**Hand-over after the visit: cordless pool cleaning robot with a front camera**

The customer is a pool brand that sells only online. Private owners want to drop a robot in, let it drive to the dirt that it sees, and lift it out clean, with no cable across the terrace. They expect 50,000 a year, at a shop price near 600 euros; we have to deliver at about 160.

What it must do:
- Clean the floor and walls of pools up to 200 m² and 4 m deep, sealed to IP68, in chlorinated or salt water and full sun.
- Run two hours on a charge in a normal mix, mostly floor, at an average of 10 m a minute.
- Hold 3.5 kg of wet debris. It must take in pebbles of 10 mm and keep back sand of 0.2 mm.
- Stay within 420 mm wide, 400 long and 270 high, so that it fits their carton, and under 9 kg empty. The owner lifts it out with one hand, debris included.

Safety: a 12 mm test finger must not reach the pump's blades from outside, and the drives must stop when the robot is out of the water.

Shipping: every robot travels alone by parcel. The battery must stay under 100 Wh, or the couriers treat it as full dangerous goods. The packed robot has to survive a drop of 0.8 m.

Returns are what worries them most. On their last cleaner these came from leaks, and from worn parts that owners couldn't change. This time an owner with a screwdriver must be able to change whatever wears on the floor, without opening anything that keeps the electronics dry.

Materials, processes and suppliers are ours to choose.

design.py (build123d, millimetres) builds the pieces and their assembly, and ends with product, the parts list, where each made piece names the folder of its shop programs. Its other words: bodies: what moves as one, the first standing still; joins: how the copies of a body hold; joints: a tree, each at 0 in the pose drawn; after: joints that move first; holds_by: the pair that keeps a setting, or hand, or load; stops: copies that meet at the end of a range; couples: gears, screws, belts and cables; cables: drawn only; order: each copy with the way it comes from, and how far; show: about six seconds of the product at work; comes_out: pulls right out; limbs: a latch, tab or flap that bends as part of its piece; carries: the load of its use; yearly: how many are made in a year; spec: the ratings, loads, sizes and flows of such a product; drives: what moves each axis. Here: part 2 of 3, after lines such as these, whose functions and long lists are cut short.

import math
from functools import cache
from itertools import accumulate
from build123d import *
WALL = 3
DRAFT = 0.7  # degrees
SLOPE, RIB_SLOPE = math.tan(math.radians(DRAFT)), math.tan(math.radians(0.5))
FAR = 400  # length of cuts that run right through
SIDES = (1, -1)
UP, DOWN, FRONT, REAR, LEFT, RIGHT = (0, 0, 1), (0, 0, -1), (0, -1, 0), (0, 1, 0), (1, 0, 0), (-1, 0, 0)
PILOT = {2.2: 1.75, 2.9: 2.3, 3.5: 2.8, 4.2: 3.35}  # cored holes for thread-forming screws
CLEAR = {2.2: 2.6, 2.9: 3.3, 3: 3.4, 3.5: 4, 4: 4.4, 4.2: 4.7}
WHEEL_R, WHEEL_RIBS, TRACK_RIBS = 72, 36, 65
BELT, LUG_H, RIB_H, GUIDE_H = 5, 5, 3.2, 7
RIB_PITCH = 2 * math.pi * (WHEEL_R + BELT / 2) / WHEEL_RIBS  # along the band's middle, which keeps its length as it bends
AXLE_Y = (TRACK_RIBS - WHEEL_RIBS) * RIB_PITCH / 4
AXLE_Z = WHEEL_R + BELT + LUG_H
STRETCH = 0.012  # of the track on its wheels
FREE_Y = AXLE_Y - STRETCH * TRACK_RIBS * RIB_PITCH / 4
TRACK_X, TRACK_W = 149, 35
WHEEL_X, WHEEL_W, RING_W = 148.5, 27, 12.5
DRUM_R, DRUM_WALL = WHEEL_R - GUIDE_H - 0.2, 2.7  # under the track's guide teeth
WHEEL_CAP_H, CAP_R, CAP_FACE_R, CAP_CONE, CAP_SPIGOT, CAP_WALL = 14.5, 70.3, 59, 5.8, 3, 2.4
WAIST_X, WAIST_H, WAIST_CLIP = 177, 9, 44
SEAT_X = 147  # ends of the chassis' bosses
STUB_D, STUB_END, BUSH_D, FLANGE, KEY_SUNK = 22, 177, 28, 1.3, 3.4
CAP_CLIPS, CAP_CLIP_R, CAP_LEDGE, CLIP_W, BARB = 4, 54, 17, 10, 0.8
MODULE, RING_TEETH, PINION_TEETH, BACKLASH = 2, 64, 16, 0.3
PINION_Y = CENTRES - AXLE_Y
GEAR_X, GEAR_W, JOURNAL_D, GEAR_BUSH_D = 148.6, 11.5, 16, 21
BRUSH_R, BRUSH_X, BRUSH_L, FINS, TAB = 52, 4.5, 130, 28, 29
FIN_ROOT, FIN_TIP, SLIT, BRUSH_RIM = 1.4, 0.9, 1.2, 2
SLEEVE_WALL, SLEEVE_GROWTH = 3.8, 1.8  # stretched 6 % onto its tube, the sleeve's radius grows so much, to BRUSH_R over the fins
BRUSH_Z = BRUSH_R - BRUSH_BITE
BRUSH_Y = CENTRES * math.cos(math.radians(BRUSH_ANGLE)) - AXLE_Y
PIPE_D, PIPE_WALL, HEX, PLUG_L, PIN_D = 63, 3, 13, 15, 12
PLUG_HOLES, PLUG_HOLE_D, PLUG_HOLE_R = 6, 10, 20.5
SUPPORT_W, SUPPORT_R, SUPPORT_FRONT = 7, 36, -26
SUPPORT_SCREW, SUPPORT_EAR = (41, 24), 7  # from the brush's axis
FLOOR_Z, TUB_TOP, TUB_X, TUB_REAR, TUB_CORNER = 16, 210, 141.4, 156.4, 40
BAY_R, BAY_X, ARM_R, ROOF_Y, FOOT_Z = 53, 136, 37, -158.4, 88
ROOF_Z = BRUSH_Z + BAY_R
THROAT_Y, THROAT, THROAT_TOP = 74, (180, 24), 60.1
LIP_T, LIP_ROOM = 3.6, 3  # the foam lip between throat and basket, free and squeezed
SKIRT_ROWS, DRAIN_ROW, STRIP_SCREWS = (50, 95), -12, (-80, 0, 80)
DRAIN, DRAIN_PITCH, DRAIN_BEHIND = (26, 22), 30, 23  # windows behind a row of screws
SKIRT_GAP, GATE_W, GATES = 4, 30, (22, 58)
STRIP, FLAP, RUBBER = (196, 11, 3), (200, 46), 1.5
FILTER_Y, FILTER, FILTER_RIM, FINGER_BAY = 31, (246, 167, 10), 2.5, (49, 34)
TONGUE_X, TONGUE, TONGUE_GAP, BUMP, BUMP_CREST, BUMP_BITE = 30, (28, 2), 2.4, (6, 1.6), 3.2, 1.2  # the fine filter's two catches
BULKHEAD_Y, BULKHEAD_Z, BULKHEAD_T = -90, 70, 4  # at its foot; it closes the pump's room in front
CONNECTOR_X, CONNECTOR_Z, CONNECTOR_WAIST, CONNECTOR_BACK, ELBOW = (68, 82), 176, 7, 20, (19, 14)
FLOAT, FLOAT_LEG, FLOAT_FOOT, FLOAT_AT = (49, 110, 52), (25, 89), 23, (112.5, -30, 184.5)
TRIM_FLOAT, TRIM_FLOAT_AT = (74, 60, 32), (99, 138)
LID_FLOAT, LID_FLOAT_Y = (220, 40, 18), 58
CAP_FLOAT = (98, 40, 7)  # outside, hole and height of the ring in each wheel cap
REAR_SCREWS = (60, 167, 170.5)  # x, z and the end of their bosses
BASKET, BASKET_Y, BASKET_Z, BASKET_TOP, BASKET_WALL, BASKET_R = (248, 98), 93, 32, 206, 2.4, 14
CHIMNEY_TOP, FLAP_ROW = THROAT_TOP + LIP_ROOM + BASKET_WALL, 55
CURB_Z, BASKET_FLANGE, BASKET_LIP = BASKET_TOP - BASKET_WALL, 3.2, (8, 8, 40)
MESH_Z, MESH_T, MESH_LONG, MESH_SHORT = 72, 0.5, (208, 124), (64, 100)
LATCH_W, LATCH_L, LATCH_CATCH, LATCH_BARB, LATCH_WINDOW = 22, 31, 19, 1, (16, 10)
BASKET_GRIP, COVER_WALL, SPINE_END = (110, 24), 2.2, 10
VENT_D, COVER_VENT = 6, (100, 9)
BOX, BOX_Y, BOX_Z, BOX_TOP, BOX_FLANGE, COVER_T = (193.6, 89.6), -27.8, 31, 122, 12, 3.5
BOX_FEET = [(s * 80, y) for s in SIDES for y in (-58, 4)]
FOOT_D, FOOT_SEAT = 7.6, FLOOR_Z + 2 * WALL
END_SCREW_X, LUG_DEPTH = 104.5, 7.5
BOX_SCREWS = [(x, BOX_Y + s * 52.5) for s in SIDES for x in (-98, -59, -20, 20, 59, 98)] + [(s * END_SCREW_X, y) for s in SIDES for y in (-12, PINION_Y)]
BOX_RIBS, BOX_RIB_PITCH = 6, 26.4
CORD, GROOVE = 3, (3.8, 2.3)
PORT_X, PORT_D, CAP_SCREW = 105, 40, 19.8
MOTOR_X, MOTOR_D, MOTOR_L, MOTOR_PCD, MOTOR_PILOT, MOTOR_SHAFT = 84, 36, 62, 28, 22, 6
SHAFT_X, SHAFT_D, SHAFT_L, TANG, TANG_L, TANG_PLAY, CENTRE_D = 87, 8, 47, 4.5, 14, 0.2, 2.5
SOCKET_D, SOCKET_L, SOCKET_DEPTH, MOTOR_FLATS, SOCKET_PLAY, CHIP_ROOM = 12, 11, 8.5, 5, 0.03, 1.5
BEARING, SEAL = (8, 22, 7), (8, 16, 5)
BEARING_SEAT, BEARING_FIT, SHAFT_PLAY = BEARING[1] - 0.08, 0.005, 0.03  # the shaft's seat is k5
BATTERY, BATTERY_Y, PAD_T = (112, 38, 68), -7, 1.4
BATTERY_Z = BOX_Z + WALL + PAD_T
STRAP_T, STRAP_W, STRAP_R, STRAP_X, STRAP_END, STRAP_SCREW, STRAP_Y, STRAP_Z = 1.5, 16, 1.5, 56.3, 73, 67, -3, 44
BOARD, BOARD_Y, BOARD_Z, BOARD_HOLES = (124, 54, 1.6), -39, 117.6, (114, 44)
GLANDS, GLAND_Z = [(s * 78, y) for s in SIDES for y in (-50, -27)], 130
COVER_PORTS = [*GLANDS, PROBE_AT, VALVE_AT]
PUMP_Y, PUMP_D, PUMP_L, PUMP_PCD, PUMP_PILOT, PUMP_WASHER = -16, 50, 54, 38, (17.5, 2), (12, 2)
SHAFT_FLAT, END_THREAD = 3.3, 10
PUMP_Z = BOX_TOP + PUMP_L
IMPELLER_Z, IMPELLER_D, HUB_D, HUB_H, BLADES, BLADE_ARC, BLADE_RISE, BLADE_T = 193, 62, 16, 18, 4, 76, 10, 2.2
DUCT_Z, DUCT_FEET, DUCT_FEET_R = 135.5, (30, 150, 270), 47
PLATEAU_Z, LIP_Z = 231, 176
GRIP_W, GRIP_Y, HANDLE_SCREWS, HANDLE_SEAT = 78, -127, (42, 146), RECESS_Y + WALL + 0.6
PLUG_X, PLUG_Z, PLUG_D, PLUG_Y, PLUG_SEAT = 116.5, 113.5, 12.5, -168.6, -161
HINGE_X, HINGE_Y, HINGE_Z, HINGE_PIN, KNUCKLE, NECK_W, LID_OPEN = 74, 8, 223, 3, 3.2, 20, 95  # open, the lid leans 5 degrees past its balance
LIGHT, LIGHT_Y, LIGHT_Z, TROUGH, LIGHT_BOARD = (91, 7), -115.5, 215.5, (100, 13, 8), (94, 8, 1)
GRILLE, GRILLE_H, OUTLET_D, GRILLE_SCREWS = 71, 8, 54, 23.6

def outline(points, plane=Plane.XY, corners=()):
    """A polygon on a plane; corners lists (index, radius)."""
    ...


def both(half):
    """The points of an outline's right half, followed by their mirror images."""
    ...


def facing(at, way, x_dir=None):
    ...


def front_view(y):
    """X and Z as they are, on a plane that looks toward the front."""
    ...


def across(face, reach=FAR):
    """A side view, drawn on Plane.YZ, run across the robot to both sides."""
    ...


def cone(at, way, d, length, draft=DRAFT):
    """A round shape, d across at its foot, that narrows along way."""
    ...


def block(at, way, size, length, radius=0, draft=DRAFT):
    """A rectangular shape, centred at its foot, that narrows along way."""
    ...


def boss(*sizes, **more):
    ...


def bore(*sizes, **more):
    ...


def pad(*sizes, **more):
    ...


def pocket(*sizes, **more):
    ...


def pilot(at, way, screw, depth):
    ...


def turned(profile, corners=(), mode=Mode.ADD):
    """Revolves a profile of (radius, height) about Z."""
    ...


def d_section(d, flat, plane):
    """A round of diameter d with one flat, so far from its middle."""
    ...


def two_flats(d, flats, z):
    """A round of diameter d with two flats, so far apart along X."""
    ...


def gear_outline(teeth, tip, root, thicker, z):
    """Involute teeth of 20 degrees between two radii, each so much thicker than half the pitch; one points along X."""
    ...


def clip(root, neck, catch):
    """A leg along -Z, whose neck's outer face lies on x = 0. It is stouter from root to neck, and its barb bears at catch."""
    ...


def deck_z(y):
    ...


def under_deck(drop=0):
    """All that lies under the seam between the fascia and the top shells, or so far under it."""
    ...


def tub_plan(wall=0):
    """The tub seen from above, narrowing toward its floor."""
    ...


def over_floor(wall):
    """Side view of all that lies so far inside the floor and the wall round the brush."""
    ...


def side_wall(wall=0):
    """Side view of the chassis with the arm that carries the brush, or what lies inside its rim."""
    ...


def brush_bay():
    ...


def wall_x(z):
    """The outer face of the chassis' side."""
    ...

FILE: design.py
def make_chassis():
    floor, root = FLOOR_Z + WALL, wall_x(FLOOR_Z) - 0.3
    with BuildPart() as part:
        add(tub_plan())
        # A rim round the brush arms and along the floor
        for s in SIDES:
            pad((s * root, -45, 42), (s, 0, 0), (310, 90), SEAT_X - root, draft=0)
            add(Solid.extrude_taper(side_wall(WALL).moved(Location((s * SEAT_X, 0, 0))), Vector(-s * 10, 0, 0), 1, flip_inner=False) - tub_plan(), mode=Mode.SUBTRACT)
        add(across(side_wall()), mode=Mode.INTERSECT)
        add(under_deck(WALL), mode=Mode.INTERSECT)
        add(tub_plan(WALL) & across(over_floor(WALL)), mode=Mode.SUBTRACT)
        add(brush_bay(), mode=Mode.SUBTRACT)
        # The bulkhead, with notches for the leads' connectors
        room = tub_plan(1) & across(over_floor(1)) & under_deck(WALL)
        add(block((0, BULKHEAD_Y, BULKHEAD_Z), UP, (2 * TUB_X + 4, BULKHEAD_T), 120, draft=0.5) & room)
        with Locations([(s * x, BULKHEAD_Y, CONNECTOR_Z) for s in SIDES for x in CONNECTOR_X]):
            pocket((0, 0, -CONNECTOR_WAIST / 2), UP, (CONNECTOR_WAIST + 0.15, 6), 16, draft=-0.6)
        for s in SIDES:
            out, inward = (s, 0, 0), (-s, 0, 0)
            x = wall_x(AXLE_Z) - 0.5
            # Stiffening ribs, hollow axle stubs with a keyway, and seats for the gears' bushes
            for y, z, size in ((0, AXLE_Z + 30, (230, 2)), (15, AXLE_Z - 30, (200, 2)), (AXLE_Y + 12, 65, (2, 96))):
                pad((s * (wall_x(z) - 1), y, z), out, size, SEAT_X - wall_x(z))
            for y in (-AXLE_Y, AXLE_Y):
                boss((s * x, y, AXLE_Z), out, 36, SEAT_X - x)
                bore((s * SEAT_X, y, AXLE_Z), inward, 30.5, SEAT_X - x - 0.7)
                boss((s * x, y, AXLE_Z), out, STUB_D, STUB_END - x, draft=0.5)
                bore((s * STUB_END, y, AXLE_Z), inward, 16.6, STUB_END - x - 0.7, draft=0.5)
                boss((s * x, y, AXLE_Z), out, 9, STUB_END - x, draft=0.5)
                pilot((s * STUB_END, y, AXLE_Z), inward, 4.2, 35)
                pocket((s * STUB_END, y + 9.5, AXLE_Z), inward, (5, 4.4), STUB_END - SEAT_X + 1, draft=0.5)
            for y, z in ((PINION_Y, AXLE_Z), (BRUSH_Y, BRUSH_Z)):
                boss((s * (wall_x(z) - 0.5), y, z), out, GEAR_BUSH_D + 6, SEAT_X - wall_x(z) + 0.5)
                bore((s * SEAT_X, y, z), inward, GEAR_BUSH_D, 12, draft=0.5)
                pocket((s * SEAT_X, y + GEAR_BUSH_D / 2, z), inward, (2.6, 3.2), 5)
            for k in SIDES:
                pocket((s * SEAT_X, 0, AXLE_Z + k * (WAIST_CLIP - 1.85)), inward, (CLIP_W + 0.4, 3.9), 12, draft=0)
            # Lugs for the fascia's screws
            pad((s * PLUG_X, ROOF_Y + 6, ROOF_Z + 1), UP, (7.4, 12), PLUG_Z + 2.6 - ROOF_Z, draft=0.5)
            pilot((s * PLUG_X, ROOF_Y, PLUG_Z), REAR, 3.5, 12)
            pocket((s * PLUG_X, ROOF_Y, PLUG_Z - 5.4), REAR, (3.2, 3.8), 12)
            x, z, y = REAR_SCREWS
            boss((s * x, TUB_REAR - 2, z), REAR, 8, y - TUB_REAR + 2)
            pilot((s * x, y, z), FRONT, 3.5, 14.5)
            # Hollow lugs on the bulkhead take the handle's screws
            x, z = HANDLE_SCREWS
            y = HANDLE_SEAT + 7.5 - RIB_SLOPE * (z - FOOT_Z)
            add(block((s * x, y, FOOT_Z), UP, (8.4, 15), z + 3.8 - FOOT_Z, draft=0.5) & room)
            pilot((s * x, HANDLE_SEAT - 0.1, z), REAR, 3.5, 12.5)
            pocket((s * x, HANDLE_SEAT - 1, (ROOF_Z + 1.5 + z) / 2), REAR, (3.6, z - ROOF_Z - 8.5), 13)
            pocket((s * x, y - 0.5, FOOT_Z - 4), UP, (4.2, 9), ROOF_Z + 7.5 - FOOT_Z)
            # The fine filter leans on a seat at each side and stands in front of a low stop
            add(block((s * (FILTER[0] / 2 + 6), FILTER_Y - 2.3, floor - 1), UP, (24, 4.6), deck_z(FILTER_Y) - floor, draft=0.5) & room)
            pad((s * 110, FILTER_Y + FILTER[2] + 3.8, floor - 1), UP, (2.4, 6), 4)
            # Ribs that carry the floats
            for k in SIDES:
                add(block((s * 126, FLOAT_AT[1] + k * 47, floor - 1), UP, (31, 3.2), FLOAT_AT[2] - FLOAT_LEG[1] - floor + 1, draft=0.5) & room)
            # Ribs that guide the basket into its seat
            half_x, half_y = (v / 2 + 0.8 - SLOPE * (BASKET_TOP - floor + 1) for v in BASKET)
            for x, y, size in ((half_x + 9, BASKET_Y - 25, (18, 2.8)), (half_x + 9, BASKET_Y + 25, (18, 2.8)), (45, BASKET_Y + half_y + 7, (2.8, 14))):
                add(block((s * x, y, floor - 1), UP, size, 46) & room)
        # Intake throat, and bosses for the rubber skirts and flaps
        pad((0, THROAT_Y, floor - 1), UP, (THROAT[0] + 6.2, THROAT[1] + 6.2), THROAT_TOP - floor + 1, radius=6)
        pocket((0, THROAT_Y, FLOOR_Z), UP, (THROAT[0] + 1.2, THROAT[1] + 1.2), THROAT_TOP - FLOOR_Z, radius=3.5)
        with Locations([(x, y, 0) for y in (*SKIRT_ROWS, DRAIN_ROW) for x in STRIP_SCREWS]):
            boss((0, 0, floor - 1), UP, 6.6, 10.5)
            pilot((0, 0, FLOOR_Z), UP, 2.9, 10.3)
        # The basket's bay and the pump's room each drain by windows of their own, so that the fine filter isn't flushed backward
        for row, count in ((SKIRT_ROWS[1], 6), (DRAIN_ROW, 4)):
            with Locations((0, row + DRAIN_BEHIND, FLOOR_Z)):
                with GridLocations(DRAIN_PITCH, 0, count, 1):
                    pocket((0, 0, 0), UP, DRAIN, WALL, radius=3, draft=0)
        # Seats for the sealed unit, with sunk screws. Its front feet stand in a socket and a slot, which line up its shafts with the gear bushes
        with Locations([(x, y, 0) for x, y in BOX_FEET]):
            boss((0, 0, floor - 1), UP, FOOT_D + 6, FOOT_SEAT - floor + 1)
            bore((0, 0, FLOOR_Z), UP, FOOT_D, FOOT_SEAT - floor)
            bore((0, 0, floor), UP, CLEAR[3.5], WALL, draft=0)
        for (x, y), spare in zip(BOX_FEET[::2], (0, 0.6)):
            d = FOOT_D + 0.1
            boss((x, y, FOOT_SEAT), UP, FOOT_D + 5.6, WALL)
            pocket((x, y, FOOT_SEAT), UP, (d + spare, d), WALL, radius=d / 2 - 0.2, draft=-DRAFT)
            bore((x, y, FOOT_SEAT + WALL - 1), UP, d - 0.2, 1, draft=-45)
        # A sill for the fine filter, and a boss for the centre support's screw
        pad((0, FILTER_Y - 1.2, floor - 1), UP, (FILTER[0] - 4, 2.4), 6, draft=0.5)
        seat = (0, BRUSH_Y + SUPPORT_SCREW[0], BRUSH_Z + SUPPORT_SCREW[1])
        add(cone(seat, UP, 6.8, 16, draft=-DRAFT) - across(over_floor(WALL / 2)))
        pilot(seat, UP, 2.9, 10.3)
    return part.part


# ---- Tracks, wheels and brushes; each turns about its own Z, which points outboard


def track_stations(offset):
    """Places round the track's inner face, a pitch apart from its front end on, with X pointing outward."""
    places = []
    for k in range(TRACK_RIBS):
        steps, way = min((k + offset, 1), (TRACK_RIBS - k - offset, -1))
        run = steps * RIB_PITCH * (1 - STRETCH)
        straight = min(max(run - RIB_PITCH * WHEEL_RIBS / 4, 0), 2 * FREE_Y)
        places.append(Pos(straight - FREE_Y, 0) * Rot(0, 0, 180 - way * math.degrees((run - straight) / (WHEEL_R + BELT / 2))) * Pos(WHEEL_R, 0))
    return places


def make_track():
    """Drawn free, 10 shorter than its way round the wheels: stretched on, each run pulls with about 10 N, and it needs no tensioner.
    Each rib ends in a deep guide tooth, which runs between the step of the wheel's drum and the cap; the band is plain where it passes the waist cover."""
    start, end = WHEEL_X + RING_W + WALL + 0.5 - TRACK_X, WHEEL_X + WHEEL_W - 0.5 - TRACK_X
    lug = outline([(BELT - 0.6, -2.6), (BELT + LUG_H, -1.2), (BELT + LUG_H, 1.2), (BELT - 0.6, 2.6)], Plane.XY.offset(-1))
    ends = outline([(0, 0.3), (BELT + 1, 0.3), (BELT + LUG_H + 1, 2.8), (BELT + LUG_H + 1, TRACK_W - 2.8), (BELT + 1, TRACK_W - 0.3), (0, TRACK_W - 0.3)], front_view(-5))
    tooth = outline([(0.6, -3.2), (0.6, 3.2), (-GUIDE_H, 1.3), (-GUIDE_H, -1.3)], Plane.XY.offset(2))
    rib = outline([(1, 2), (1, end), (-GUIDE_H, end), (-GUIDE_H, start), (-RIB_H, start), (-RIB_H, 2)], front_view(-5))
    with BuildPart() as part:
        with BuildSketch():
            SlotCenterToCenter(2 * FREE_Y, 2 * (WHEEL_R + BELT))
            SlotCenterToCenter(2 * FREE_Y, 2 * WHEEL_R, mode=Mode.SUBTRACT)
        extrude(amount=TRACK_W)
        with Locations(track_stations(0)):
            add(Solid.extrude(lug, (0, 0, TRACK_W + 2)) & Solid.extrude(ends, (0, 10, 0)))
        with Locations(track_stations(0.5)):
            add(Solid.extrude(tooth, (0, 0, TRACK_W)) & Solid.extrude(rib, (0, 10, 0)))
    return part.part


def under_ledges():
    """Rooms in the wheel's web, which keep the barbs of the cap's clips clear of the pinions."""
    room = block((CAP_CLIP_R - 0.8, 0, RING_W), UP, (7.6, CLIP_W + 2), CAP_LEDGE - RING_W)
    return [Rot(0, 0, 360 * (k + 0.5) / CAP_CLIPS) * room for k in range(CAP_CLIPS)]


def make_wheel():
    """All four are alike."""
    ring, web, hub = WHEEL_R - RIB_H - 0.2, RING_W + WALL, STUB_END - 0.3 - WHEEL_X
    pitch, lean = MODULE * RING_TEETH / 2, RING_W * SLOPE
    with BuildPart() as part:
        turned([(0, 0), (WHEEL_R - 0.05, 0), (WHEEL_R - 0.05, 2), (ring, 2), (ring - 0.15, web), (DRUM_R, web), (DRUM_R - 0.15, WHEEL_W), (DRUM_R - DRUM_WALL, WHEEL_W), (DRUM_R - DRUM_WALL - 0.15, web), (0, web)])
        with PolarLocations(WHEEL_R - 4.4, WHEEL_RIBS):
            pad((0, 0, 2), UP, (8.6, 4.2), WHEEL_W - 2, draft=0.5)
        loft([gear_outline(RING_TEETH, pitch + 1.2 * MODULE - k * lean, pitch - 0.8 * MODULE - k * lean + lean, BACKLASH / 2 + 2 * lean * (1 - k), k * RING_W) for k in (0, 1)], ruled=True, mode=Mode.SUBTRACT)
        turned([(0, 0), (BUSH_D / 2 + 3, 0), (BUSH_D / 2 + 3.2, RING_W), (BUSH_D / 2 + 3.2, web), (BUSH_D / 2 + 2.9, hub), (0, hub)])
        with PolarLocations(39.5, 2 * CAP_CLIPS, 90 / CAP_CLIPS):
            pad((0, 0, web), UP, (47, 2.2), 8)
        bore((0, 0, 0), UP, BUSH_D + 0.3, hub, draft=0.5)
        with PolarLocations(47, CAP_CLIPS):
            bore((0, 0, RING_W), UP, 20, WALL, draft=0)
        # Raised ledges take the cap's clips. With the waist cover off, a screwdriver frees each through a notch in the drum.
        with PolarLocations(CAP_CLIP_R, CAP_CLIPS, 180 / CAP_CLIPS):
            pad((-0.8, 0, web), UP, (12.6, CLIP_W + 7), CAP_LEDGE + WALL - web)
            pocket((-1.85, 0, CAP_LEDGE), UP, (3.9, CLIP_W + 0.4), WALL, draft=0)
            pocket((DRUM_R - CAP_CLIP_R - 1, 0, CAP_LEDGE + 2), UP, (6, 5), WHEEL_W, draft=-DRAFT)
        add(under_ledges(), mode=Mode.SUBTRACT)
    return part.part


def make_wheel_cap():
    """Its skirt is the wheel's outer flange, and stands 5.4 over the tips of the track's guide teeth."""
    wall, spigot, top = CAP_WALL, DRUM_R - DRUM_WALL - 0.2, WHEEL_CAP_H
    with BuildPart() as part:
        turned([(0, top), (CAP_FACE_R, top), (CAP_R, top - CAP_CONE), (CAP_R + 0.15, 0), (CAP_R - wall + 0.1, 0), (CAP_R - wall, top - CAP_CONE - 1.4), (CAP_FACE_R - 0.6, top - wall), (0, top - wall)])
        turned([(spigot + 0.15, top - wall), (spigot, 0.8 - CAP_SPIGOT), (spigot - 0.5, -CAP_SPIGOT), (spigot - 1.5, -CAP_SPIGOT), (spigot - 1.7, top - wall)])
        with PolarLocations(CAP_CLIP_R, CAP_CLIPS):
            add(clip(top - 1, -CAP_SPIGOT - 0.5, CAP_LEDGE - WHEEL_W - 0.1))
    return part.part


def waist_outline(wall, z):
    with BuildSketch(Plane.XY.offset(z)) as plan:
        Rectangle(128 - 2 * wall, 2 * (WHEEL_R - RIB_H - 0.5 - wall))
        with Locations((AXLE_Y, 0), (-AXLE_Y, 0)):
            Circle(WHEEL_R + 0.8 + wall, mode=Mode.SUBTRACT)
    return plan.sketch


def waist_scoop(wall):
    """The sunk middle of the waist cover, which falls away toward both runs of the track."""
    rims = [cone((s * 110, 0, -1), UP, 2 * (97.4 - wall), WAIST_H + 3, draft=6) for s in SIDES]
    crown = Solid.make_cylinder(620 - wall, 140, facing((-70, 0, WAIST_H - 1.2 - 620), LEFT, (0, 0, -1)))
    return block((0, 0, 0), UP, (110, 160), WAIST_H + 1, draft=0) - rims - crown


def make_waist_cover():
    wall = 2.2
    with BuildPart() as part:
        extrude(waist_outline(0, 0), WAIST_H, taper=1)
        add(waist_scoop(0), mode=Mode.SUBTRACT)
        with BuildPart(mode=Mode.SUBTRACT):
            extrude(waist_outline(wall, 0), WAIST_H - wall, taper=1)
            add(waist_scoop(wall), mode=Mode.SUBTRACT)
        # Two clips pass through the chassis, and four posts stand on it
        for k in SIDES:
            add(Rot(0, 0, 90 * k) * Pos(WAIST_CLIP, 0) * clip(5, -0.5, wall_x(AXLE_Z + k * WAIST_CLIP) - WALL - 0.1 - WAIST_X))
            # Through this opening a screwdriver reaches down to the chassis and springs the clip free
            pocket((0, k * (WAIST_CLIP + 4.4), 0), UP, (7, 5.5), WAIST_H, radius=1, draft=0)
            z = AXLE_Z + k * 58
            with Locations((-20, 0), (20, 0)):
                pad((0, k * 58, 4), DOWN, (14, 2.6), WAIST_X + 4 - wall_x(z), draft=0.6)
    return part.part


def make_wheel_bush():
    """Keyed on the axle stub."""
    length, stub = STUB_END - SEAT_X, STUB_D - 2 * 7.7 * math.tan(math.radians(0.5))
    with BuildPart() as part:
        boss((0, 0, 0), UP, 36, FLANGE, draft=0)
        boss((0, 0, FLANGE), UP, BUSH_D, length - FLANGE, draft=0.5)
        bore((0, 0, 0), UP, stub + 0.3, length, draft=0.5)
        pad((10.1, 0, length - KEY_SUNK), DOWN, (2.6, 4.1), 16, draft=0.5)
    return part.part


def make_retaining_disc():
    """Its tab stands in the stub's keyway."""
    with BuildPart() as part:
        turned([(CLEAR[4.2] / 2, 0), (17, 0), (17, 2), (16, WALL), (CLEAR[4.2] / 2, WALL)])
        pad((9.3, 0, 0), DOWN, (2.4, 4.1), 3)
    return part.part


def make_gear_bush():
    with BuildPart() as part:
        boss((0, 0, 0), UP, GEAR_BUSH_D + 5, FLANGE, draft=0)
        boss((0, 0, 0), DOWN, GEAR_BUSH_D - 0.28, 10, draft=0.5)
        pad((GEAR_BUSH_D / 2 - 0.1, 0, 0), DOWN, (2.2, 2.9), 4.5)
        bore((0, 0, FLANGE), DOWN, JOURNAL_D + 0.3, 10 + FLANGE, draft=0.5)
    return part.part


def pinion_teeth():
    """The toothed head that pinion and brush gear share, hollowed from outboard."""
    pitch, lean = MODULE * PINION_TEETH / 2, GEAR_W * SLOPE
    loft([gear_outline(PINION_TEETH, pitch + MODULE - k * lean, pitch - 1.25 * MODULE - k * lean, -BACKLASH / 2 + 2 * lean * (0.5 - k), k * GEAR_W) for k in (0, 1)], ruled=True)
    bore((0, 0, GEAR_W), DOWN, 21.5, GEAR_W - WALL, draft=1)


def make_drive_pinion():
    """It runs in its own bush, between that and the wheel's web, and floats on the shaft's tang, which passes it torque alone: 16 MPa on the two flats at peak.."""
    end = SHAFT_X + SHAFT_L + TANG_PLAY - GEAR_X
    with BuildPart() as part:
        pinion_teeth()
        boss((0, 0, 0), DOWN, JOURNAL_D, TANG_L - end, draft=0.5)
        bore((0, 0, WALL), DOWN, 10, -end, draft=0.5)
        extrude(two_flats(SHAFT_D + 2 * TANG_PLAY, TANG + TANG_PLAY, end), -TANG_L, taper=-0.5, mode=Mode.SUBTRACT)
        bore((0, 0, end - TANG_L), UP, SHAFT_D + 2, 1.5, draft=45)
    return part.part


def hexagon(flats, z):
    with BuildSketch(Plane.XY.offset(z)) as section:
        RegularPolygon(flats / 2, 6, major_radius=False)
    return section.sketch


def make_brush_gear():
    """Its hexagon drives the brush's outer plug."""
    neck = BRUSH_X + BRUSH_L - GEAR_X
    with BuildPart() as part:
        pinion_teeth()
        boss((0, 0, 0), DOWN, JOURNAL_D, -neck - 0.2, draft=0.5)
        extrude(hexagon(HEX, neck + 0.2), -PLUG_L + 2.8, taper=0.5)
        bore((0, 0, WALL), DOWN, 9, PLUG_L - WALL - neck, draft=0.5)
        bore((0, 0, 0), DOWN, CLEAR[3.5], 40, draft=0)
    return part.part


def make_brush_sleeve():
    """Moulded round and drawn free, smaller than its tube. It has a rim at each end, and the slits of neighbouring fins are staggered."""
    inside, tip = PIPE_D / 2 - SLEEVE_GROWTH, BRUSH_R - SLEEVE_GROWTH
    r = inside + SLEEVE_WALL
    half = [(r + 1, 0), (r + 1, BRUSH_RIM), (r, BRUSH_RIM + 0.5)]
    with BuildPart() as part:
        turned([(inside, 0), *half, *[(x, BRUSH_L - z) for x, z in half[::-1]], (inside, BRUSH_L)])
        for row in (0, 1):
            with BuildPart(mode=Mode.PRIVATE) as fin:
                extrude(outline([(r - 0.5, -FIN_ROOT / 2), (tip, -FIN_TIP / 2), (tip, FIN_TIP / 2), (r - 0.5, FIN_ROOT / 2)]), BRUSH_L)
                with Locations([(tip, 0, TAB * (k + 0.5 + row / 2)) for k in range(4)]):
                    Box(2 * (tip - r - 1.5), 4, SLIT, mode=Mode.SUBTRACT)
            with PolarLocations(0, FINS // 2, row * 360 / FINS):
                add(fin.part)
    return part.part


def make_brush_tube():
    """PVC pipe 63 x 3."""
    with BuildPart() as part:
        with BuildSketch():
            Circle(PIPE_D / 2)
            Circle(PIPE_D / 2 - PIPE_WALL, mode=Mode.SUBTRACT)
        extrude(amount=BRUSH_L - 2 * WALL)
    return part.part


def brush_plug():
    """A flange on the pipe's end, a spigot in it, a hub, and a ring of holes that let the pipe flood and drain however it stands."""
    r = PIPE_D / 2 - PIPE_WALL - 0.03
    turned([(0, 0), (PIPE_D / 2 - 0.3, 0), (PIPE_D / 2 - 0.3, -WALL), (r, -WALL), (r - 0.11, -PLUG_L), (r - 2.6, -PLUG_L), (r - 2.75, -WALL), (10, -WALL), (9.85, -PLUG_L), (0, -PLUG_L)])
    with PolarLocations(PLUG_HOLE_R, PLUG_HOLES):
        bore((0, 0, 0), DOWN, PLUG_HOLE_D, WALL, draft=0)


def make_drive_plug():
    with BuildPart() as part:
        brush_plug()
        boss((0, 0, -PLUG_L), DOWN, 7.4, 9)
        turned([(9.5, 0), (12.2, 0), (12, 1.7), (9.7, 1.7)])  # runs against the chassis' arm
        extrude(hexagon(HEX + 0.1, 0), -PLUG_L + WALL, taper=0.5, mode=Mode.SUBTRACT)
        pilot((0, 0, WALL - PLUG_L), DOWN, 3.5, 12)
    return part.part


def make_idle_plug():
    with BuildPart() as part:
        brush_plug()
        bore((0, 0, 0), DOWN, PIN_D + 0.3, PLUG_L, draft=0.5)
    return part.part


def support_outline(rim=0):
    r, top, front = SUPPORT_R - rim, BAY_R - 0.1 - rim, SUPPORT_FRONT + rim
    with BuildSketch(Plane.YZ) as side:
        with BuildLine():
            Line((r, 0), (r, math.sqrt(top**2 - r**2)))
            RadiusArc((r, math.sqrt(top**2 - r**2)), (0, top), -top)
            Polyline((0, top), (front, top), (front, math.sqrt(r**2 - front**2)))
            ThreePointArc((front, math.sqrt(r**2 - front**2)), (0, -r), (r, 0))
        make_face()
    return side.sketch.face()


def make_centre_support():
    """Carries the inner end of each brush on a pin; its origin is on their axis. It hooks over the roof's edge and takes one screw from below, so the brushes come out with the body shut."""
    (y, z), top, edge = SUPPORT_SCREW, BAY_R - 0.1, ROOF_Y - BRUSH_Y - 0.2
    ear = [(SUPPORT_R - 1, z - SUPPORT_EAR), (y + 4, z - SUPPORT_EAR), (y + 4, z), (SUPPORT_R - 1, z)]
    hook = [(SUPPORT_FRONT + 1, top - 10), (SUPPORT_FRONT + 1, top), (edge, top), (edge, top + 3.3), (edge + 3.2, top + 3.3), (edge + 3.2, top + 6.6), (edge - 3.2, top + 6.6), (edge - 3.2, top - 3)]
    under_hook = [(edge, top - 2.5), (SUPPORT_FRONT + 4, top - 2.5), (SUPPORT_FRONT + 4, top - 9.5), (edge, top - 3.5)]
    in_ear = [(SUPPORT_R - 4, z - 4.8), (y - 3.4, z - 4.8), (y - 3.4, z - 2.2), (SUPPORT_R - 4, z - 2.2)]
    sunk = support_outline(2.5) + outline(under_hook, Plane.YZ) + outline(in_ear, Plane.YZ)
    with BuildPart() as part:
        extrude(support_outline() + outline(ear, Plane.YZ) + outline(hook, Plane.YZ), SUPPORT_W / 2, LEFT, both=True, taper=0.6)  # ear and hook
        for s in SIDES:
            out, inward = (s, 0, 0), (-s, 0, 0)
            extrude(Pos(s * SUPPORT_W / 2, 0, 0) * sunk, 2.1, inward, taper=2, mode=Mode.SUBTRACT)
            boss((s, 0, 0), out, PIN_D + 3, BRUSH_X - 1.3)
            boss((s * (BRUSH_X - 0.3), 0, 0), out, PIN_D, PLUG_L, draft=0.6)
            bore((s * (BRUSH_X - 0.3 + PLUG_L), 0, 0), inward, 7.4, PLUG_L + BRUSH_X - 1.8)
        bore((0, y, z - SUPPORT_EAR), UP, CLEAR[2.9] + 0.2, SUPPORT_EAR)
    return part.part




def basket_body(wall=0):
    return block((0, BASKET_Y, BASKET_TOP + bool(wall)), DOWN, [v - 2 * wall for v in BASKET], BASKET_TOP + bool(wall) - BASKET_Z - wall, radius=BASKET_R - wall)


def mesh_places():
    """Each wall's inner face at the middle of its mesh panel, with Z pointing outward, and the panel's size."""
    places = []
    for angle, half, size in ((0, BASKET[1] / 2, MESH_LONG), (180, BASKET[1] / 2, MESH_LONG), (90, BASKET[0] / 2, MESH_SHORT), (270, BASKET[0] / 2, MESH_SHORT)):
        z = MESH_Z + size[1] / 2
        lean = SLOPE * (BASKET_TOP + 1 - z) + BASKET_WALL
        places.append((Pos(0, BASKET_Y, z) * Rot(0, 0, angle) * Pos(0, lean - half, 0) * Rot(90 + DRAFT, 0, 0), size))
    return places


def chimney(wall):
    """The step in the basket's floor that stands over the intake throat; with wall, the room under it."""
    return block((0, 60, BASKET_Z - 1), UP, (208 - 2 * wall, 70 - 2 * wall), CHIMNEY_TOP - wall - BASKET_Z + 1, radius=6 - wall)


def make_basket():
    """It hangs by its flange on the deck's curb, where the suction holds it tight; a lip at each end lifts it."""
    x, z = BASKET[0] / 2 + BASKET_FLANGE, BASKET_TOP + BASKET_LIP[1]
    lip = [(x - BASKET_WALL, BASKET_TOP - 1), (x, BASKET_TOP - 1), (x, BASKET_TOP), (x + 0.2, z), (x + BASKET_LIP[0], z), (x + BASKET_LIP[0] - 0.2, z + BASKET_WALL), (x + 0.2 - BASKET_WALL, z + BASKET_WALL)]
    with BuildPart() as part:
        add(basket_body())
        pad((0, BASKET_Y, CURB_Z), UP, [v + 2 * BASKET_FLANGE for v in BASKET], BASKET_WALL, radius=BASKET_R + BASKET_FLANGE, draft=0)
        with Locations((0, BASKET_Y, 0)):
            with PolarLocations(0, 2):
                add(Solid.extrude(outline(lip, front_view(-30)), (0, 60, 0)) & block((x, 0, CURB_Z), UP, (40, BASKET_LIP[2]), 20))
        add([basket_body(BASKET_WALL) - chimney(0), chimney(BASKET_WALL)], mode=Mode.SUBTRACT)
        pocket((0, THROAT_Y, CHIMNEY_TOP), DOWN, THROAT, WALL, radius=3, draft=0)
        with Locations([(x, FLAP_ROW, CHIMNEY_TOP) for x in STRIP_SCREWS]):
            boss((0, 0, -1), DOWN, 6.6, 11.5)
            pilot((0, 0, 0), DOWN, 2.9, 10.3)
        for s in SIDES:  # the cover's latches catch here
            wide, high = LATCH_WINDOW
            pocket((s * (BASKET[0] / 2 - WALL - 1), BASKET_Y, BASKET_TOP - LATCH_CATCH + 0.1 - high / 2), (s, 0, 0), (wide + 0.6, high), WALL + 1, draft=0)
        for place, (width, height) in mesh_places():
            across_count = round(width / 45)
            pitch = (width - 6) / across_count, (height - 6) / 2
            with Locations(place):
                add(mesh_panel((width, height)), mode=Mode.SUBTRACT)
                with GridLocations(*pitch, across_count, 2):
                    pocket((0, 0, WALL), DOWN, (pitch[0] - 4, pitch[1] - 4), WALL + 0.3, radius=2, draft=3)
    return part.part


def mesh_panel(size):
    """Woven polyester, 180 micron."""
    with BuildPart() as part:
        with BuildSketch():
            RectangleRounded(*size, 3)
        extrude(amount=MESH_T)
    return part.part


def make_long_mesh():
    return mesh_panel(MESH_LONG)


def make_short_mesh():
    return mesh_panel(MESH_SHORT)


def make_basket_cover():
    """Plugs the basket's mouth and latches in its ends, so that one hand lifts both by the T-shaped grip; the lid holds them down by it.
    To empty the basket, two fingers press the barbs in through its windows."""
    wall, top, x = COVER_WALL, PLATEAU_Z - WALL - BASKET_TOP - 0.3, BASKET[0] / 2 - BASKET_WALL - 0.15
    length, half = BASKET_GRIP[0], BASKET_GRIP[1] / 2
    grip = [(1.3, wall - 1), (1.3, top - wall - 0.5), (half, top - wall), (half - 0.1, top)]
    spine = [(length / 2 - 1, wall - 1), (x, wall - 1), (x - 0.2, SPINE_END), (length / 2 - 1, top - wall)]
    face = x - SLOPE * LATCH_CATCH
    barb = [(face - 1, -LATCH_CATCH), (face + LATCH_BARB, -LATCH_CATCH), (face + LATCH_BARB - 0.1, -LATCH_CATCH - 4), (face - 1, -LATCH_CATCH - 9.5)]
    with BuildPart() as part:
        pad((0, 0, 0), DOWN, (2 * x, BASKET[1] - BASKET[0] + 2 * x), 6, radius=BASKET_R - BASKET_WALL)
        pocket((0, 0, -6), UP, [v - 2 * BASKET_WALL - 4 for v in BASKET], 6, radius=BASKET_R - BASKET_WALL - 2)
        with PolarLocations(0, 2):
            pocket((x, 0, 0), DOWN, (10, LATCH_W + 4), 7, draft=-DRAFT)
        pad((0, 0, 0), UP, BASKET, wall, radius=BASKET_R, draft=0)
        with PolarLocations(0, 2):
            pad((x - BASKET_WALL / 2, 0, 0), DOWN, (BASKET_WALL, LATCH_W), LATCH_L)
            add(Solid.extrude(outline(barb, front_view(-LATCH_WINDOW[0] / 2)), (0, LATCH_WINDOW[0], 0)))
        add(across(outline(both(grip), Plane.YZ), length / 2))
        with PolarLocations(0, 2):
            # The grip's web runs on to each latch, so that a full basket doesn't bow the cover and swing the barbs free
            add(Solid.extrude(outline(spine, front_view(-WALL)), (0, 2 * WALL, 0)) & block((0, 0, wall - 1), UP, (FAR, wall), top, draft=0.5))
            # A vent lets the air out of the basket
            bore((*COVER_VENT, 0), UP, VENT_D, wall, draft=0)
    return part.part


def make_filter_frame():
    """Two sprung tongues on its top edge click behind beads under the deck. A pull of about 10 N on the tab in its finger bay tips it back, and it comes out through the hatch."""
    (w, h, t), (bay_w, bay_h), (length, thick) = FILTER, FINGER_BAY, TONGUE
    across_count, rows, rim = 5, 3, FILTER_RIM
    pitch = (w - 8) / across_count, (h - 8) / rows
    y = h / 2 + TONGUE_GAP + thick
    bump = [(y - 1, 0), (y, 0), (y + BUMP[1], BUMP_CREST), (y + BUMP[1], BUMP_CREST + 0.5), (y - 1, BUMP_CREST + BUMP[1] + 1.5)]
    with BuildPart() as part:
        pad((0, 0, 0), UP, (w, h), t, radius=4)
        pocket((0, 0, t), DOWN, (w - 2 * rim, h - 2 * rim), t - 2, radius=2)
        with GridLocations(*pitch, across_count, rows):
            pocket((0, 0, 0), UP, (pitch[0] - 4, pitch[1] - 4), 2, radius=2, draft=0)
        with Locations((0, h / 2 - 1 - bay_h / 2)):
            pad((0, 0, 0), UP, FINGER_BAY, t, radius=3)
            pocket((0, 0, t), DOWN, (bay_w - 2 * rim, bay_h - 2 * rim), t - 2, radius=1)
            pad((0, 0, 1), UP, (rim, bay_h - 2), t + 2.5)
        for s in SIDES:
            pad((s * (TONGUE_X + length + 1.2), y - 2.8, 0), UP, (2.4, 5.6), t)
            pad((s * (TONGUE_X + (length - 1.5) / 2), y - thick / 2, 0), UP, (length + 6, thick), t, draft=0.5)
            add(Pos(s * TONGUE_X, 0) * across(outline(bump, Plane.YZ), BUMP[0] / 2))
    return part.part


def fine_filter_outline():
    """Corners of the foam, which is notched round the frame's finger bay."""
    x, y = (v / 2 - FILTER_RIM - 0.1 for v in FILTER[:2])
    bay_x, bay_y = FINGER_BAY[0] / 2, FILTER[1] / 2 - 1 - FINGER_BAY[1]
    return both([(x, -y), (x, y), (bay_x, y), (bay_x, bay_y)])


def make_fine_filter():
    """Fine open-cell filter foam."""
    corners = fine_filter_outline()
    with BuildPart() as part:
        extrude(outline(corners, corners=[(k, 2) for k in range(len(corners))]), FILTER[2] - 2)
    return part.part


def make_flap():
    """Clamped along its row of holes. One keeps debris in the basket; two drain the tub, and suction holds these shut."""
    with BuildPart() as part:
        with BuildSketch():
            with Locations((0, FLAP[1] / 2 - 6)):
                RectangleRounded(*FLAP, 3)
            with Locations([(x, 0) for x in STRIP_SCREWS]):
                Circle(1.7, mode=Mode.SUBTRACT)
        extrude(amount=RUBBER)
    return part.part


def skirt_section(depth):
    return [(-6, 0), (6 + RUBBER, 0), (6 + RUBBER, depth), (6, depth), (6, RUBBER), (-6, RUBBER)]


SKIRT = skirt_section(FLOOR_Z - RUBBER - SKIRT_GAP)


def make_skirt():
    """An extruded angle that sweeps the floor behind the intake. It shares its screws with the rear drain flap."""
    with BuildPart() as part:
        extrude(outline(SKIRT, Plane.YZ), FLAP[0] / 2, both=True)
        with Locations([(x, 0, RUBBER) for x in STRIP_SCREWS]):
            Hole(1.7)
    return part.part


def make_front_skirt():
    """Four gates let pebbles and leaves through to the intake, with 11.5 of headroom."""
    with BuildPart() as part:
        extrude(outline(skirt_section(FLOOR_Z - SKIRT_GAP), Plane.YZ), FLAP[0] / 2, both=True)
        with Locations([(s * x, 6, RUBBER + STRIP[2]) for s in SIDES for x in GATES]):
            pocket((0, 0, 0), UP, (GATE_W - 2, 6), FLOOR_Z, draft=-8)
        with Locations([(x, 0, RUBBER) for x in STRIP_SCREWS]):
            Hole(1.7)
    return part.part


def make_clamp_strip():
    with BuildPart() as part:
        with BuildSketch():
            RectangleRounded(*STRIP[:2], 2)
        extrude(amount=STRIP[2], taper=2)
        with Locations([(x, 0, STRIP[2]) for x in STRIP_SCREWS]):
            Hole(CLEAR[2.9] / 2)
    return part.part


def make_float():
    """Closed-cell bead foam, trapped between the sealed unit, the chassis and the deck; each of its two feet stands on a rib. Its top lies on z = 0."""
    with BuildPart() as part:
        pad((0, 0, 0), DOWN, FLOAT[:2], FLOAT[2], radius=4)
        with GridLocations(0, FLOAT[1] - 4 - FLOAT_FOOT, 1, 2):
            pad((FLOAT[0] / 2 - FLOAT_LEG[0] / 2 - 1, 0, -FLOAT[2]), DOWN, (FLOAT_LEG[0], FLOAT_FOOT), FLOAT_LEG[1] - FLOAT[2], radius=4)
    return part.part


def make_trim_float():
    """Closed-cell bead foam, stuck to the bulkhead; it balances the brushes."""
    with BuildPart() as part:
        pad((0, 0, 0), UP, TRIM_FLOAT[:2], TRIM_FLOAT[2], radius=6, draft=1)
    return part.part


def make_cap_float():
    """Closed-cell bead foam, stuck in a wheel cap, clear of its clips. Its outboard face lies on z = 0."""
    d, hole, h = CAP_FLOAT
    with BuildPart() as part:
        boss((0, 0, 0), DOWN, d, h, draft=1)
        bore((0, 0, 0), DOWN, hole, h, draft=1)
    return part.part


def make_intake_lip():
    """Soft closed-cell foam, stuck on the intake's throat; the basket squeezes it, so that no sand slips past."""
    with BuildPart() as part:
        pad((0, 0, 0), UP, [v + 4.8 for v in THROAT], LIP_T, radius=5, draft=0)
        pocket((0, 0, 0), UP, [v + 0.4 for v in THROAT], LIP_T, radius=3, draft=0)
    return part.part


def make_lid_float():
    """Closed-cell bead foam, stuck under the lid. Lying high, it rights the robot."""
    with BuildPart() as part:
        pad((0, 0, 0), UP, LID_FLOAT[:2], LID_FLOAT[2], radius=6, draft=1)
    return part.part


def blade_sections(inner, outer, under, over):
    """Radial sections along one blade, from so far under to so far over its middle."""
    steps = [k / 4 for k in range(5)]
    return [outline([(inner, z - under), (outer, z - under), (outer, z + over), (inner, z + over)], Plane.XZ.rotated((0, 0, -BLADE_ARC * t))) for t in steps for z in [3 + BLADE_RISE * t]]


def under_blade():
    return Solid.make_loft([face.outer_wire() for face in blade_sections(HUB_D / 2 - 1.5, IMPELLER_D / 2 + 5, 2 * BLADE_RISE, 0)])


def make_impeller():
    bore_h = HUB_H - WALL
    with BuildPart() as part:
        turned([(CLEAR[4] / 2, 0), (HUB_D / 2, 0), (HUB_D / 2 - 0.15, HUB_H - 3), (HUB_D / 2 - 2.5, HUB_H), (CLEAR[4] / 2, HUB_H)])
        # Under the blades the hub's draft runs the other way
        with PolarLocations(0, BLADES):
            add(under_blade() - cone((0, 0, HUB_H), DOWN, HUB_D - 0.5, 2 * HUB_H), mode=Mode.SUBTRACT)
        blade = loft(blade_sections(HUB_D / 2 - 1, IMPELLER_D / 2, BLADE_T / 2, BLADE_T / 2), mode=Mode.PRIVATE)
        with PolarLocations(0, BLADES):
            add(blade)
        extrude(d_section(SHAFT_D, SHAFT_FLAT, Plane.XY.offset(bore_h)), -bore_h, taper=-0.55, mode=Mode.SUBTRACT)
    return part.part


DUCT_BORE = [(38, 0), (36.5, 44), (32.2, 55), (31.8, 77), (OUTLET_D / 2 + 0.2, 91)]


def duct_windows(grow=0):
    window = outline([(-29 - grow, -1), (29 + grow, -1), (24 + grow, 56 + grow), (-24 - grow, 56 + grow)], front_view(-15), [(2, 5), (3, 5)])
    return [Rot(0, 0, angle + 150) * Solid.extrude(window, (0, -50, 0)) for angle in DUCT_FEET]


def make_duct():
    """A shroud round the impeller on three legs; water enters between them."""
    wall = 2.6
    with BuildPart() as part:
        turned([*DUCT_BORE, *[(r + wall, z) for r, z in DUCT_BORE[:0:-1]], (DUCT_BORE[0][0] + wall, WALL), (DUCT_FEET_R + 5, WALL), (DUCT_FEET_R + 5, 0)])
        add(duct_windows(), mode=Mode.SUBTRACT)
        with PolarLocations(DUCT_FEET_R, len(DUCT_FEET), DUCT_FEET[0]):
            bore((0, 0, 0), UP, CLEAR[3.5], WALL, draft=0)
    return part.part




def box_body(wall=0):
    return block((0, BOX_Y, BOX_TOP), DOWN, [v - 2 * wall for v in BOX], BOX_TOP - BOX_Z - wall, radius=6.2 - wall)


def box_outline(grow, z):
    with BuildSketch(Plane((0, BOX_Y, z))) as plan:
        RectangleRounded(BOX[0] + 2 * grow, BOX[1] + 2 * grow, 6.2 + grow / 2)
    return plan.sketch.face()

def make_motor_box():
    floor = BOX_Z + WALL
    with BuildPart() as part:
        add(box_body())
        loft([box_outline(BOX_FLANGE, BOX_TOP), box_outline(BOX_FLANGE - 0.1, BOX_TOP - 4), box_outline(-1, BOX_TOP - 4.4)], ruled=True)
        # A port at each end takes a drive cartridge
        for s in SIDES:
            with Locations(facing((s * PORT_X, PINION_Y, AXLE_Z), (s, 0, 0)).location):
                boss((0, 0, -14), UP, PORT_D + 8.3, 14)
                with PolarLocations(CAP_SCREW * math.sqrt(2), 4, 45):
                    boss((0, 0, -14), UP, 7.4, 14)
                    pad((-3.5, 0, -14), UP, (4, 3), 14)
            # Over the port, where no boss can be drawn, a lug takes the cover's screw
            pad((s * (BOX[0] / 2 - 1), PINION_Y, BOX_TOP - LUG_DEPTH + 2.5), (s, 0, 0), (8, 5), BOX_FLANGE + 0.6, draft=0.5)
        # Ribs keep the rear wall off the cells, and the floor flat, under 4 m of water
        with GridLocations(BOX_RIB_PITCH, 0, BOX_RIBS, 1):
            pad((0, BOX_Y + BOX[1] / 2 + 3, BOX_TOP - 3), DOWN, (3.2, 12), BOX_TOP - BOX_Z + 3, draft=0.5)
            pad((0, BOX_Y + 1.5, BOX_Z + 1), DOWN, (2.2, BOX[1] - 6), 7)
        add(box_body(WALL), mode=Mode.SUBTRACT)
        for s in SIDES:
            with Locations(facing((s * PORT_X, PINION_Y, AXLE_Z), (s, 0, 0)).location):
                bore((0, 0, 0), DOWN, PORT_D + 3.1, 3.2, draft=0)
                bore((0, 0, 0), DOWN, PORT_D + 4.1, 1.2, draft=25)  # leads the O-ring in
                bore((0, 0, 0), DOWN, PORT_D + 0.1, 10, draft=0.5)
                bore((0, 0, -10), DOWN, MOTOR_D + 0.8, 4)
                with GridLocations(2 * CAP_SCREW, 2 * CAP_SCREW, 2, 2):
                    pilot((0, 0, 0), DOWN, 2.9, 10.4)
        with BuildPart(mode=Mode.SUBTRACT):
            extrude(box_outline(1 + GROOVE[0] / 2, BOX_TOP), -GROOVE[1])
            extrude(box_outline(1 - GROOVE[0] / 2, BOX_TOP), -GROOVE[1], mode=Mode.SUBTRACT)
        with Locations([(x, y, BOX_TOP) for x, y in BOX_SCREWS if y != PINION_Y]):
            boss((0, 0, -4), DOWN, 7.2, 9)
        with Locations([(x, y, BOX_TOP) for x, y in BOX_SCREWS]):
            pilot((0, 0, 0), DOWN, 3.5, 11.2)
        with Locations([(x, y, FOOT_SEAT) for x, y in BOX_FEET]):
            boss((0, 0, 0), UP, FOOT_D, BOX_Z - FOOT_SEAT + 1, draft=-DRAFT)
            boss((0, 0, floor - FOOT_SEAT - 1), UP, FOOT_D, 2.5)
            pilot((0, 0, 0), UP, 3.5, 10.6)
        # Battery cradle
        pad((0, BATTERY_Y - BATTERY[1] / 2 - 1.3, floor - 1), UP, (BATTERY[0] - 10, 2.2), 15)
        with Locations([(s * 40, BATTERY_Y + BATTERY[1] / 2 + 1.3, floor - 1) for s in SIDES]):
            pad((0, 0, 0), UP, (2.2, 2.2), 15)
        with Locations([(s * STRAP_SCREW, STRAP_Y, STRAP_Z) for s in SIDES]):
            boss((0, 0, 0), DOWN, 6.6, STRAP_Z - floor + 1, draft=-DRAFT)
            pilot((0, 0, 0), DOWN, 2.9, 10.3)
    return part.part


def board_screws():
    return [(s * BOARD_HOLES[0] / 2, BOARD_Y + k * BOARD_HOLES[1] / 2) for s in SIDES for k in SIDES]


def duct_screws():
    return [(DUCT_FEET_R * math.cos(math.radians(a)), PUMP_Y + DUCT_FEET_R * math.sin(math.radians(a))) for a in DUCT_FEET]


def make_box_cover():
    """The pump motor hangs in its tower, the main board under it."""
    top, roof = BOX_TOP + COVER_T, PUMP_Z + COVER_T
    with BuildPart() as part:
        extrude(box_outline(BOX_FLANGE, BOX_TOP), COVER_T, taper=1)
        with BuildPart():
            extrude(box_outline(-WALL - 0.3, BOX_TOP), -2.5)
            extrude(box_outline(-WALL - 2.1, BOX_TOP), -2.5, mode=Mode.SUBTRACT)
        pad((0, BOX_Y, top - 1), UP, (130, 2.2), 6)
        # Ribs keep the seal squeezed between the screws at the ends
        with Locations([(s * (BOX[0] / 2 + 0.7), BOX_Y, top - 1) for s in SIDES]):
            pad((0, 0, 0), UP, (2.4, BOX[1]), 7)
        boss((0, PUMP_Y, BOX_TOP + 1), UP, PUMP_D + 9.4, roof - BOX_TOP - 1)
        bore((0, PUMP_Y, BOX_TOP), UP, PUMP_D + 3, PUMP_L)
        with Locations((0, PUMP_Y, roof)):
            boss((0, 0, 0), UP, SEAL[1] + 6.4, 2 * SEAL[2] + 1)
            bore((0, 0, 0), UP, SEAL[1] - 0.1, 2 * SEAL[2] + 1, draft=0)  # seat of two lip seals 8 x 16 x 5
            bore((0, 0, 2 * SEAL[2] + 1), DOWN, SEAL[1] + 0.9, 1.2, draft=25)
            bore((0, 0, 0), DOWN, SHAFT_D + 1, COVER_T)
            # The motor's pilot centres its shaft in the seals within 0.1
            bore((0, 0, -COVER_T), UP, PUMP_PILOT[0] + 0.2, PUMP_PILOT[1] + 0.1, draft=0)
            bore((0, 0, -COVER_T), UP, PUMP_PILOT[0] + 1.2, 0.5, draft=45)
            with PolarLocations(PUMP_PCD / 2, 4, 45):
                bore((0, 0, 0), DOWN, CLEAR[4], COVER_T, draft=0)
        with Locations([(x, y, top) for x, y in BOX_SCREWS]):
            Hole(CLEAR[3.5] / 2, COVER_T)
        with Locations([(x, y, GLAND_Z) for x, y in COVER_PORTS]):
            boss((0, 0, 0), DOWN, 19, GLAND_Z - top + 1, draft=-DRAFT)
            Hole(6, GLAND_Z - BOX_TOP)  # M12 x 1.5
        with Locations([(x, y, DUCT_Z) for x, y in duct_screws()]):
            boss((0, 0, 0), DOWN, 7.4, DUCT_Z - top + 1, draft=-DRAFT)
            pilot((0, 0, 0), DOWN, 3.5, 11)
        with Locations([(x, y, BOARD_Z) for x, y in board_screws()]):
            boss((0, 0, 0), UP, 6.4, BOX_TOP - BOARD_Z + 1, draft=-DRAFT)
            boss((0, 0, top - BOARD_Z - 1), UP, 6.4, 4)
            pilot((0, 0, 0), UP, 2.9, 8.8)
    return part.part


def make_motor_mount():
    """Screwed to the gearmotor's face, which lies on z = 0. The seal cap presses its collar into the port and takes its two dogs."""
    end = PORT_X - 5 - MOTOR_X
    r = MOTOR_D / 2
    with BuildPart() as part:
        turned([(MOTOR_PILOT / 2 + 0.05, 0), (r + 0.05, 0), (r + 0.2, end - 5), (PORT_D / 2 - 0.15, end - 5), (PORT_D / 2 - 0.22, end), (r - 0.9, end), (r - 1.1, WALL), (MOTOR_PILOT / 2 + 0.05, WALL)])
        with PolarLocations(r + 0.45, 2):
            pad((0, 0, end), UP, (2.2, 7.8), 1.5, draft=0)
        with Locations((0, 0, WALL)):
            with PolarLocations(MOTOR_PCD / 2, 4, 45):
                Hole(CLEAR[3] / 2, WALL)
    return part.part


def make_seal_cap():
    """Holds the output shaft's bearing 608 in a bored seat, and its lip seal 8 x 16 x 5, whose rubber coat stands 0.3 over the seat."""
    r = PORT_D / 2 - 0.1
    with BuildPart() as part:
        pad((0, 0, 0), UP, (2 * CAP_SCREW + 8.4, 2 * CAP_SCREW + 8.4), WALL, radius=4.2, draft=0)
        turned([(r, 0), (r - 0.05, -4.5), (r - 0.4, -5), (r - 2.6, -5), (r - 2.7, 0)])
        boss((0, 0, 0), DOWN, BEARING[1] + 6, BEARING[2])
        boss((0, 0, WALL), UP, SEAL[1] + 6.4, SEAL[2] + 0.5)
        turned([(0, -BEARING[2]), (BEARING[1] / 2 + 0.4, -BEARING[2]), (BEARING_SEAT / 2, 0.4 - BEARING[2]), (BEARING_SEAT / 2, 0), (6.8, 0), (6.8, WALL), (SEAL[1] / 2 - 0.05, WALL), (SEAL[1] / 2 - 0.05, WALL + SEAL[2]), (SEAL[1] / 2 + 0.4, WALL + SEAL[2] + 0.5), (0, WALL + SEAL[2] + 0.5)], mode=Mode.SUBTRACT)
        with PolarLocations(r - 1, 2):
            pocket((0, 0, -5), UP, (5, 8), 1.7, draft=0)
        with Locations((0, 0, WALL)):
            with GridLocations(2 * CAP_SCREW, 2 * CAP_SCREW, 2, 2):
                Hole(CLEAR[2.9] / 2, WALL)
    return part.part


def make_output_shaft():
    """A broached socket for the two flats of the gearmotor's shaft, a tight seat for the bearing, a journal for the seal, and a tang for the pinion."""
    r, seat, big = (SHAFT_D - SHAFT_PLAY) / 2, (SHAFT_D + BEARING_FIT) / 2, SOCKET_D / 2
    with BuildPart() as part:
        turned([(0, 0), (big - 0.4, 0), (big, 0.4), (big, SOCKET_L), (seat, SOCKET_L), (seat, SOCKET_L + BEARING[2]), (r, SOCKET_L + BEARING[2] + 0.5), (r, SHAFT_L - 0.6), (r - 0.6, SHAFT_L), (CENTRE_D / 2, SHAFT_L), (0, SHAFT_L - CENTRE_D / 2)])
        extrude(two_flats(MOTOR_SHAFT + SOCKET_PLAY, MOTOR_FLATS + SOCKET_PLAY, 0), SOCKET_DEPTH, mode=Mode.SUBTRACT)
        bore((0, 0, 0), UP, MOTOR_FLATS, SOCKET_DEPTH + CHIP_ROOM, draft=0)
        bore((0, 0, 0), UP, MOTOR_SHAFT + 0.8, 1.5, draft=45)
        with Locations([(s * (TANG + SHAFT_D) / 2, 0, SHAFT_L) for s in SIDES]):
            Box(SHAFT_D, SHAFT_D, 2 * TANG_L, mode=Mode.SUBTRACT)
    return part.part


def make_battery_strap():
    """Its feet lie on z = 0."""
    top = BATTERY_Z + BATTERY[2] + PAD_T - STRAP_Z
    half = [(STRAP_END, 0), (STRAP_END, STRAP_T), (STRAP_X + STRAP_T, STRAP_T), (STRAP_X + STRAP_T, top + STRAP_T)]
    half = [(STRAP_X, top), (STRAP_X, 0), *half]
    radii = [(0, STRAP_R), (1, STRAP_R + STRAP_T), (4, STRAP_R), (5, STRAP_R + STRAP_T)]
    with BuildPart() as part:
        extrude(outline(both(half), Plane.XZ, radii + [(11 - k, r) for k, r in radii]), STRAP_W / 2, both=True)
        with Locations([(s * STRAP_SCREW, 0, STRAP_T) for s in SIDES]):
            Hole(CLEAR[2.9] / 2, STRAP_T)
    return part.part


def make_battery_pad():
    """Foam of 2 mm, which the strap squeezes."""
    with BuildPart() as part:
        with BuildSketch():
            RectangleRounded(BATTERY[0] - 12, STRAP_W, 2)
        extrude(amount=2)
    return part.part


def make_main_board():
    with BuildPart() as part:
        with BuildSketch():
            RectangleRounded(*BOARD[:2], 2)
            with GridLocations(*BOARD_HOLES, 2, 2):
                Circle(1.6, mode=Mode.SUBTRACT)
        extrude(amount=BOARD[2])
    return part.part


def make_light_board():
    with BuildPart() as part:
        with BuildSketch():
            RectangleRounded(*LIGHT_BOARD[:2], 1)
        extrude(amount=LIGHT_BOARD[2])
    return part.part


# ---- Bought parts

HEADS = {2.2: (4.2, 1.8), 2.9: (5.5, 2.4), 3.5: (6.6, 2.9), 4.2: (8, 3.5), 3: (5.6, 2.4), 4: (8, 3.1)}


@cache
def make_screw(d, length):
    """Pan head, A4 stainless: metric with a locking patch, or with a point to form its own thread in plastic."""
    (wide, high), point = HEADS[d], 0.8 * d if d in PILOT else 0.12 * d
    with BuildPart() as part:
        turned([(0, -length), (0.1 * d if d in PILOT else 0.38 * d, -length), (d / 2, point - length), (d / 2, 0), (wide / 2, 0), (wide / 2, 0.55 * high), (wide / 3, high), (0, high)])
    return part.part


def make_hinge_pin():
    """The knurl on its outer 4 mm stands 0.3 over the fork's hole, and is drawn plain"""
    with BuildPart() as part:
        Cylinder(HINGE_PIN / 2, NECK_W + 8, align=(Align.CENTER, Align.CENTER, Align.MIN))
        chamfer(part.edges().filter_by(GeomType.CIRCLE), 0.3)
    return part.part


def make_o_ring(bore_d, cord):
    with BuildPart() as part:
        Torus((bore_d + cord) / 2, cord / 2)
    return part.part


def make_box_seal():
    path = box_outline(1, 0).outer_wire()
    with BuildPart() as part:
        with BuildSketch(Plane(path @ 0, z_dir=path % 0)):
            Circle(CORD / 2)
        sweep(path=path)
    return part.part


def make_bearing_ring(inside, outside):
    with BuildPart() as part:
        turned([(inside / 2, 0), (outside / 2, 0), (outside / 2, BEARING[2]), (inside / 2, BEARING[2])])
    return part.part


def make_lip_seal():
    r, big, h = SEAL[0] / 2, SEAL[1] / 2, SEAL[2]
    with BuildPart() as part:
        turned([(r + 0.3, 0), (big, 0), (big, h), (big - 1.2, h), (big - 1.2, 1.4), (r + 1.3, 1.4), (r + 1.3, h - 0.6), (r + 0.4, h - 0.6), (r - 0.15, h - 1.8), (r + 0.3, h - 3)])
    return part.part


def make_gland():
    """It seals on the wall with its own O-ring, and grips its cable."""
    with BuildPart() as part:
        turned([(2, -8), (6, -8), (6, 5.5), (8.35, 5.5), (8.35, 16), (6, 22), (2, 22)])
        extrude(hexagon(15, 0), 3.5)
        bore((0, 0, 0), UP, 4, 4, draft=0)
    return part.part


def make_relief_valve():
    """Water pressure holds it shut; gas from a failing cell opens it. The box is leak-tested through its hole."""
    with BuildPart() as part:
        turned([(0, -8), (6, -8), (6, 4), (7, 4), (7, 8), (6, 9), (0, 9)])
        extrude(hexagon(15, 0), 4)
        bore((0, 0, -8), UP, 7, 11, draft=0)
    return part.part


def make_water_probe():
    """Its prism reflects the light of its own diode only while it is dry."""
    with BuildPart() as part:
        turned([(0, -8), (6, -8), (6, 4), (5, 4), (5, 7), (0.5, 11.5), (0, 11.5)])
        extrude(hexagon(15, 0), 4)
    return part.part


def make_sealing_washer():
    """Drawn as squeezed. At 0.5 N m on the screw it presses the cover with 6 MPa, and its rubber fills the thread."""
    d, h = PUMP_WASHER
    with BuildPart() as part:
        turned([(2, 0), (d / 2, 0), (d / 2, h - 0.5), (d / 2 - 1.5, h), (2, h)])
    return part.part


def face_holes(pcd):
    return [(k * pcd / 2 / math.sqrt(2), m * pcd / 2 / math.sqrt(2)) for k in SIDES for m in SIDES]


def make_gearmotor():
    r = MOTOR_D / 2
    with BuildPart() as part:
        turned([(0, 2), (MOTOR_PILOT / 2, 2), (MOTOR_PILOT / 2, 0), (r, 0), (r, -30), (r - 1, -30), (r - 1, -32), (r - 0.1, -32), (r - 0.1, 6 - MOTOR_L), (r - 1, 6 - MOTOR_L), (r - 1, -MOTOR_L), (0, -MOTOR_L)])
        bore((0, 0, 2), DOWN, MOTOR_SHAFT + 0.04, 14, draft=0)
        with Locations(face_holes(MOTOR_PCD)):
            bore((0, 0, 0), DOWN, 3, 6.5, draft=0)
    return part.part


def make_gearmotor_output():
    with BuildPart() as part:
        boss((0, 0, -12), UP, MOTOR_SHAFT, 14.5, draft=0)
        extrude(two_flats(MOTOR_SHAFT - 0.02, MOTOR_FLATS, 2.5), 8.5)
    return part.part
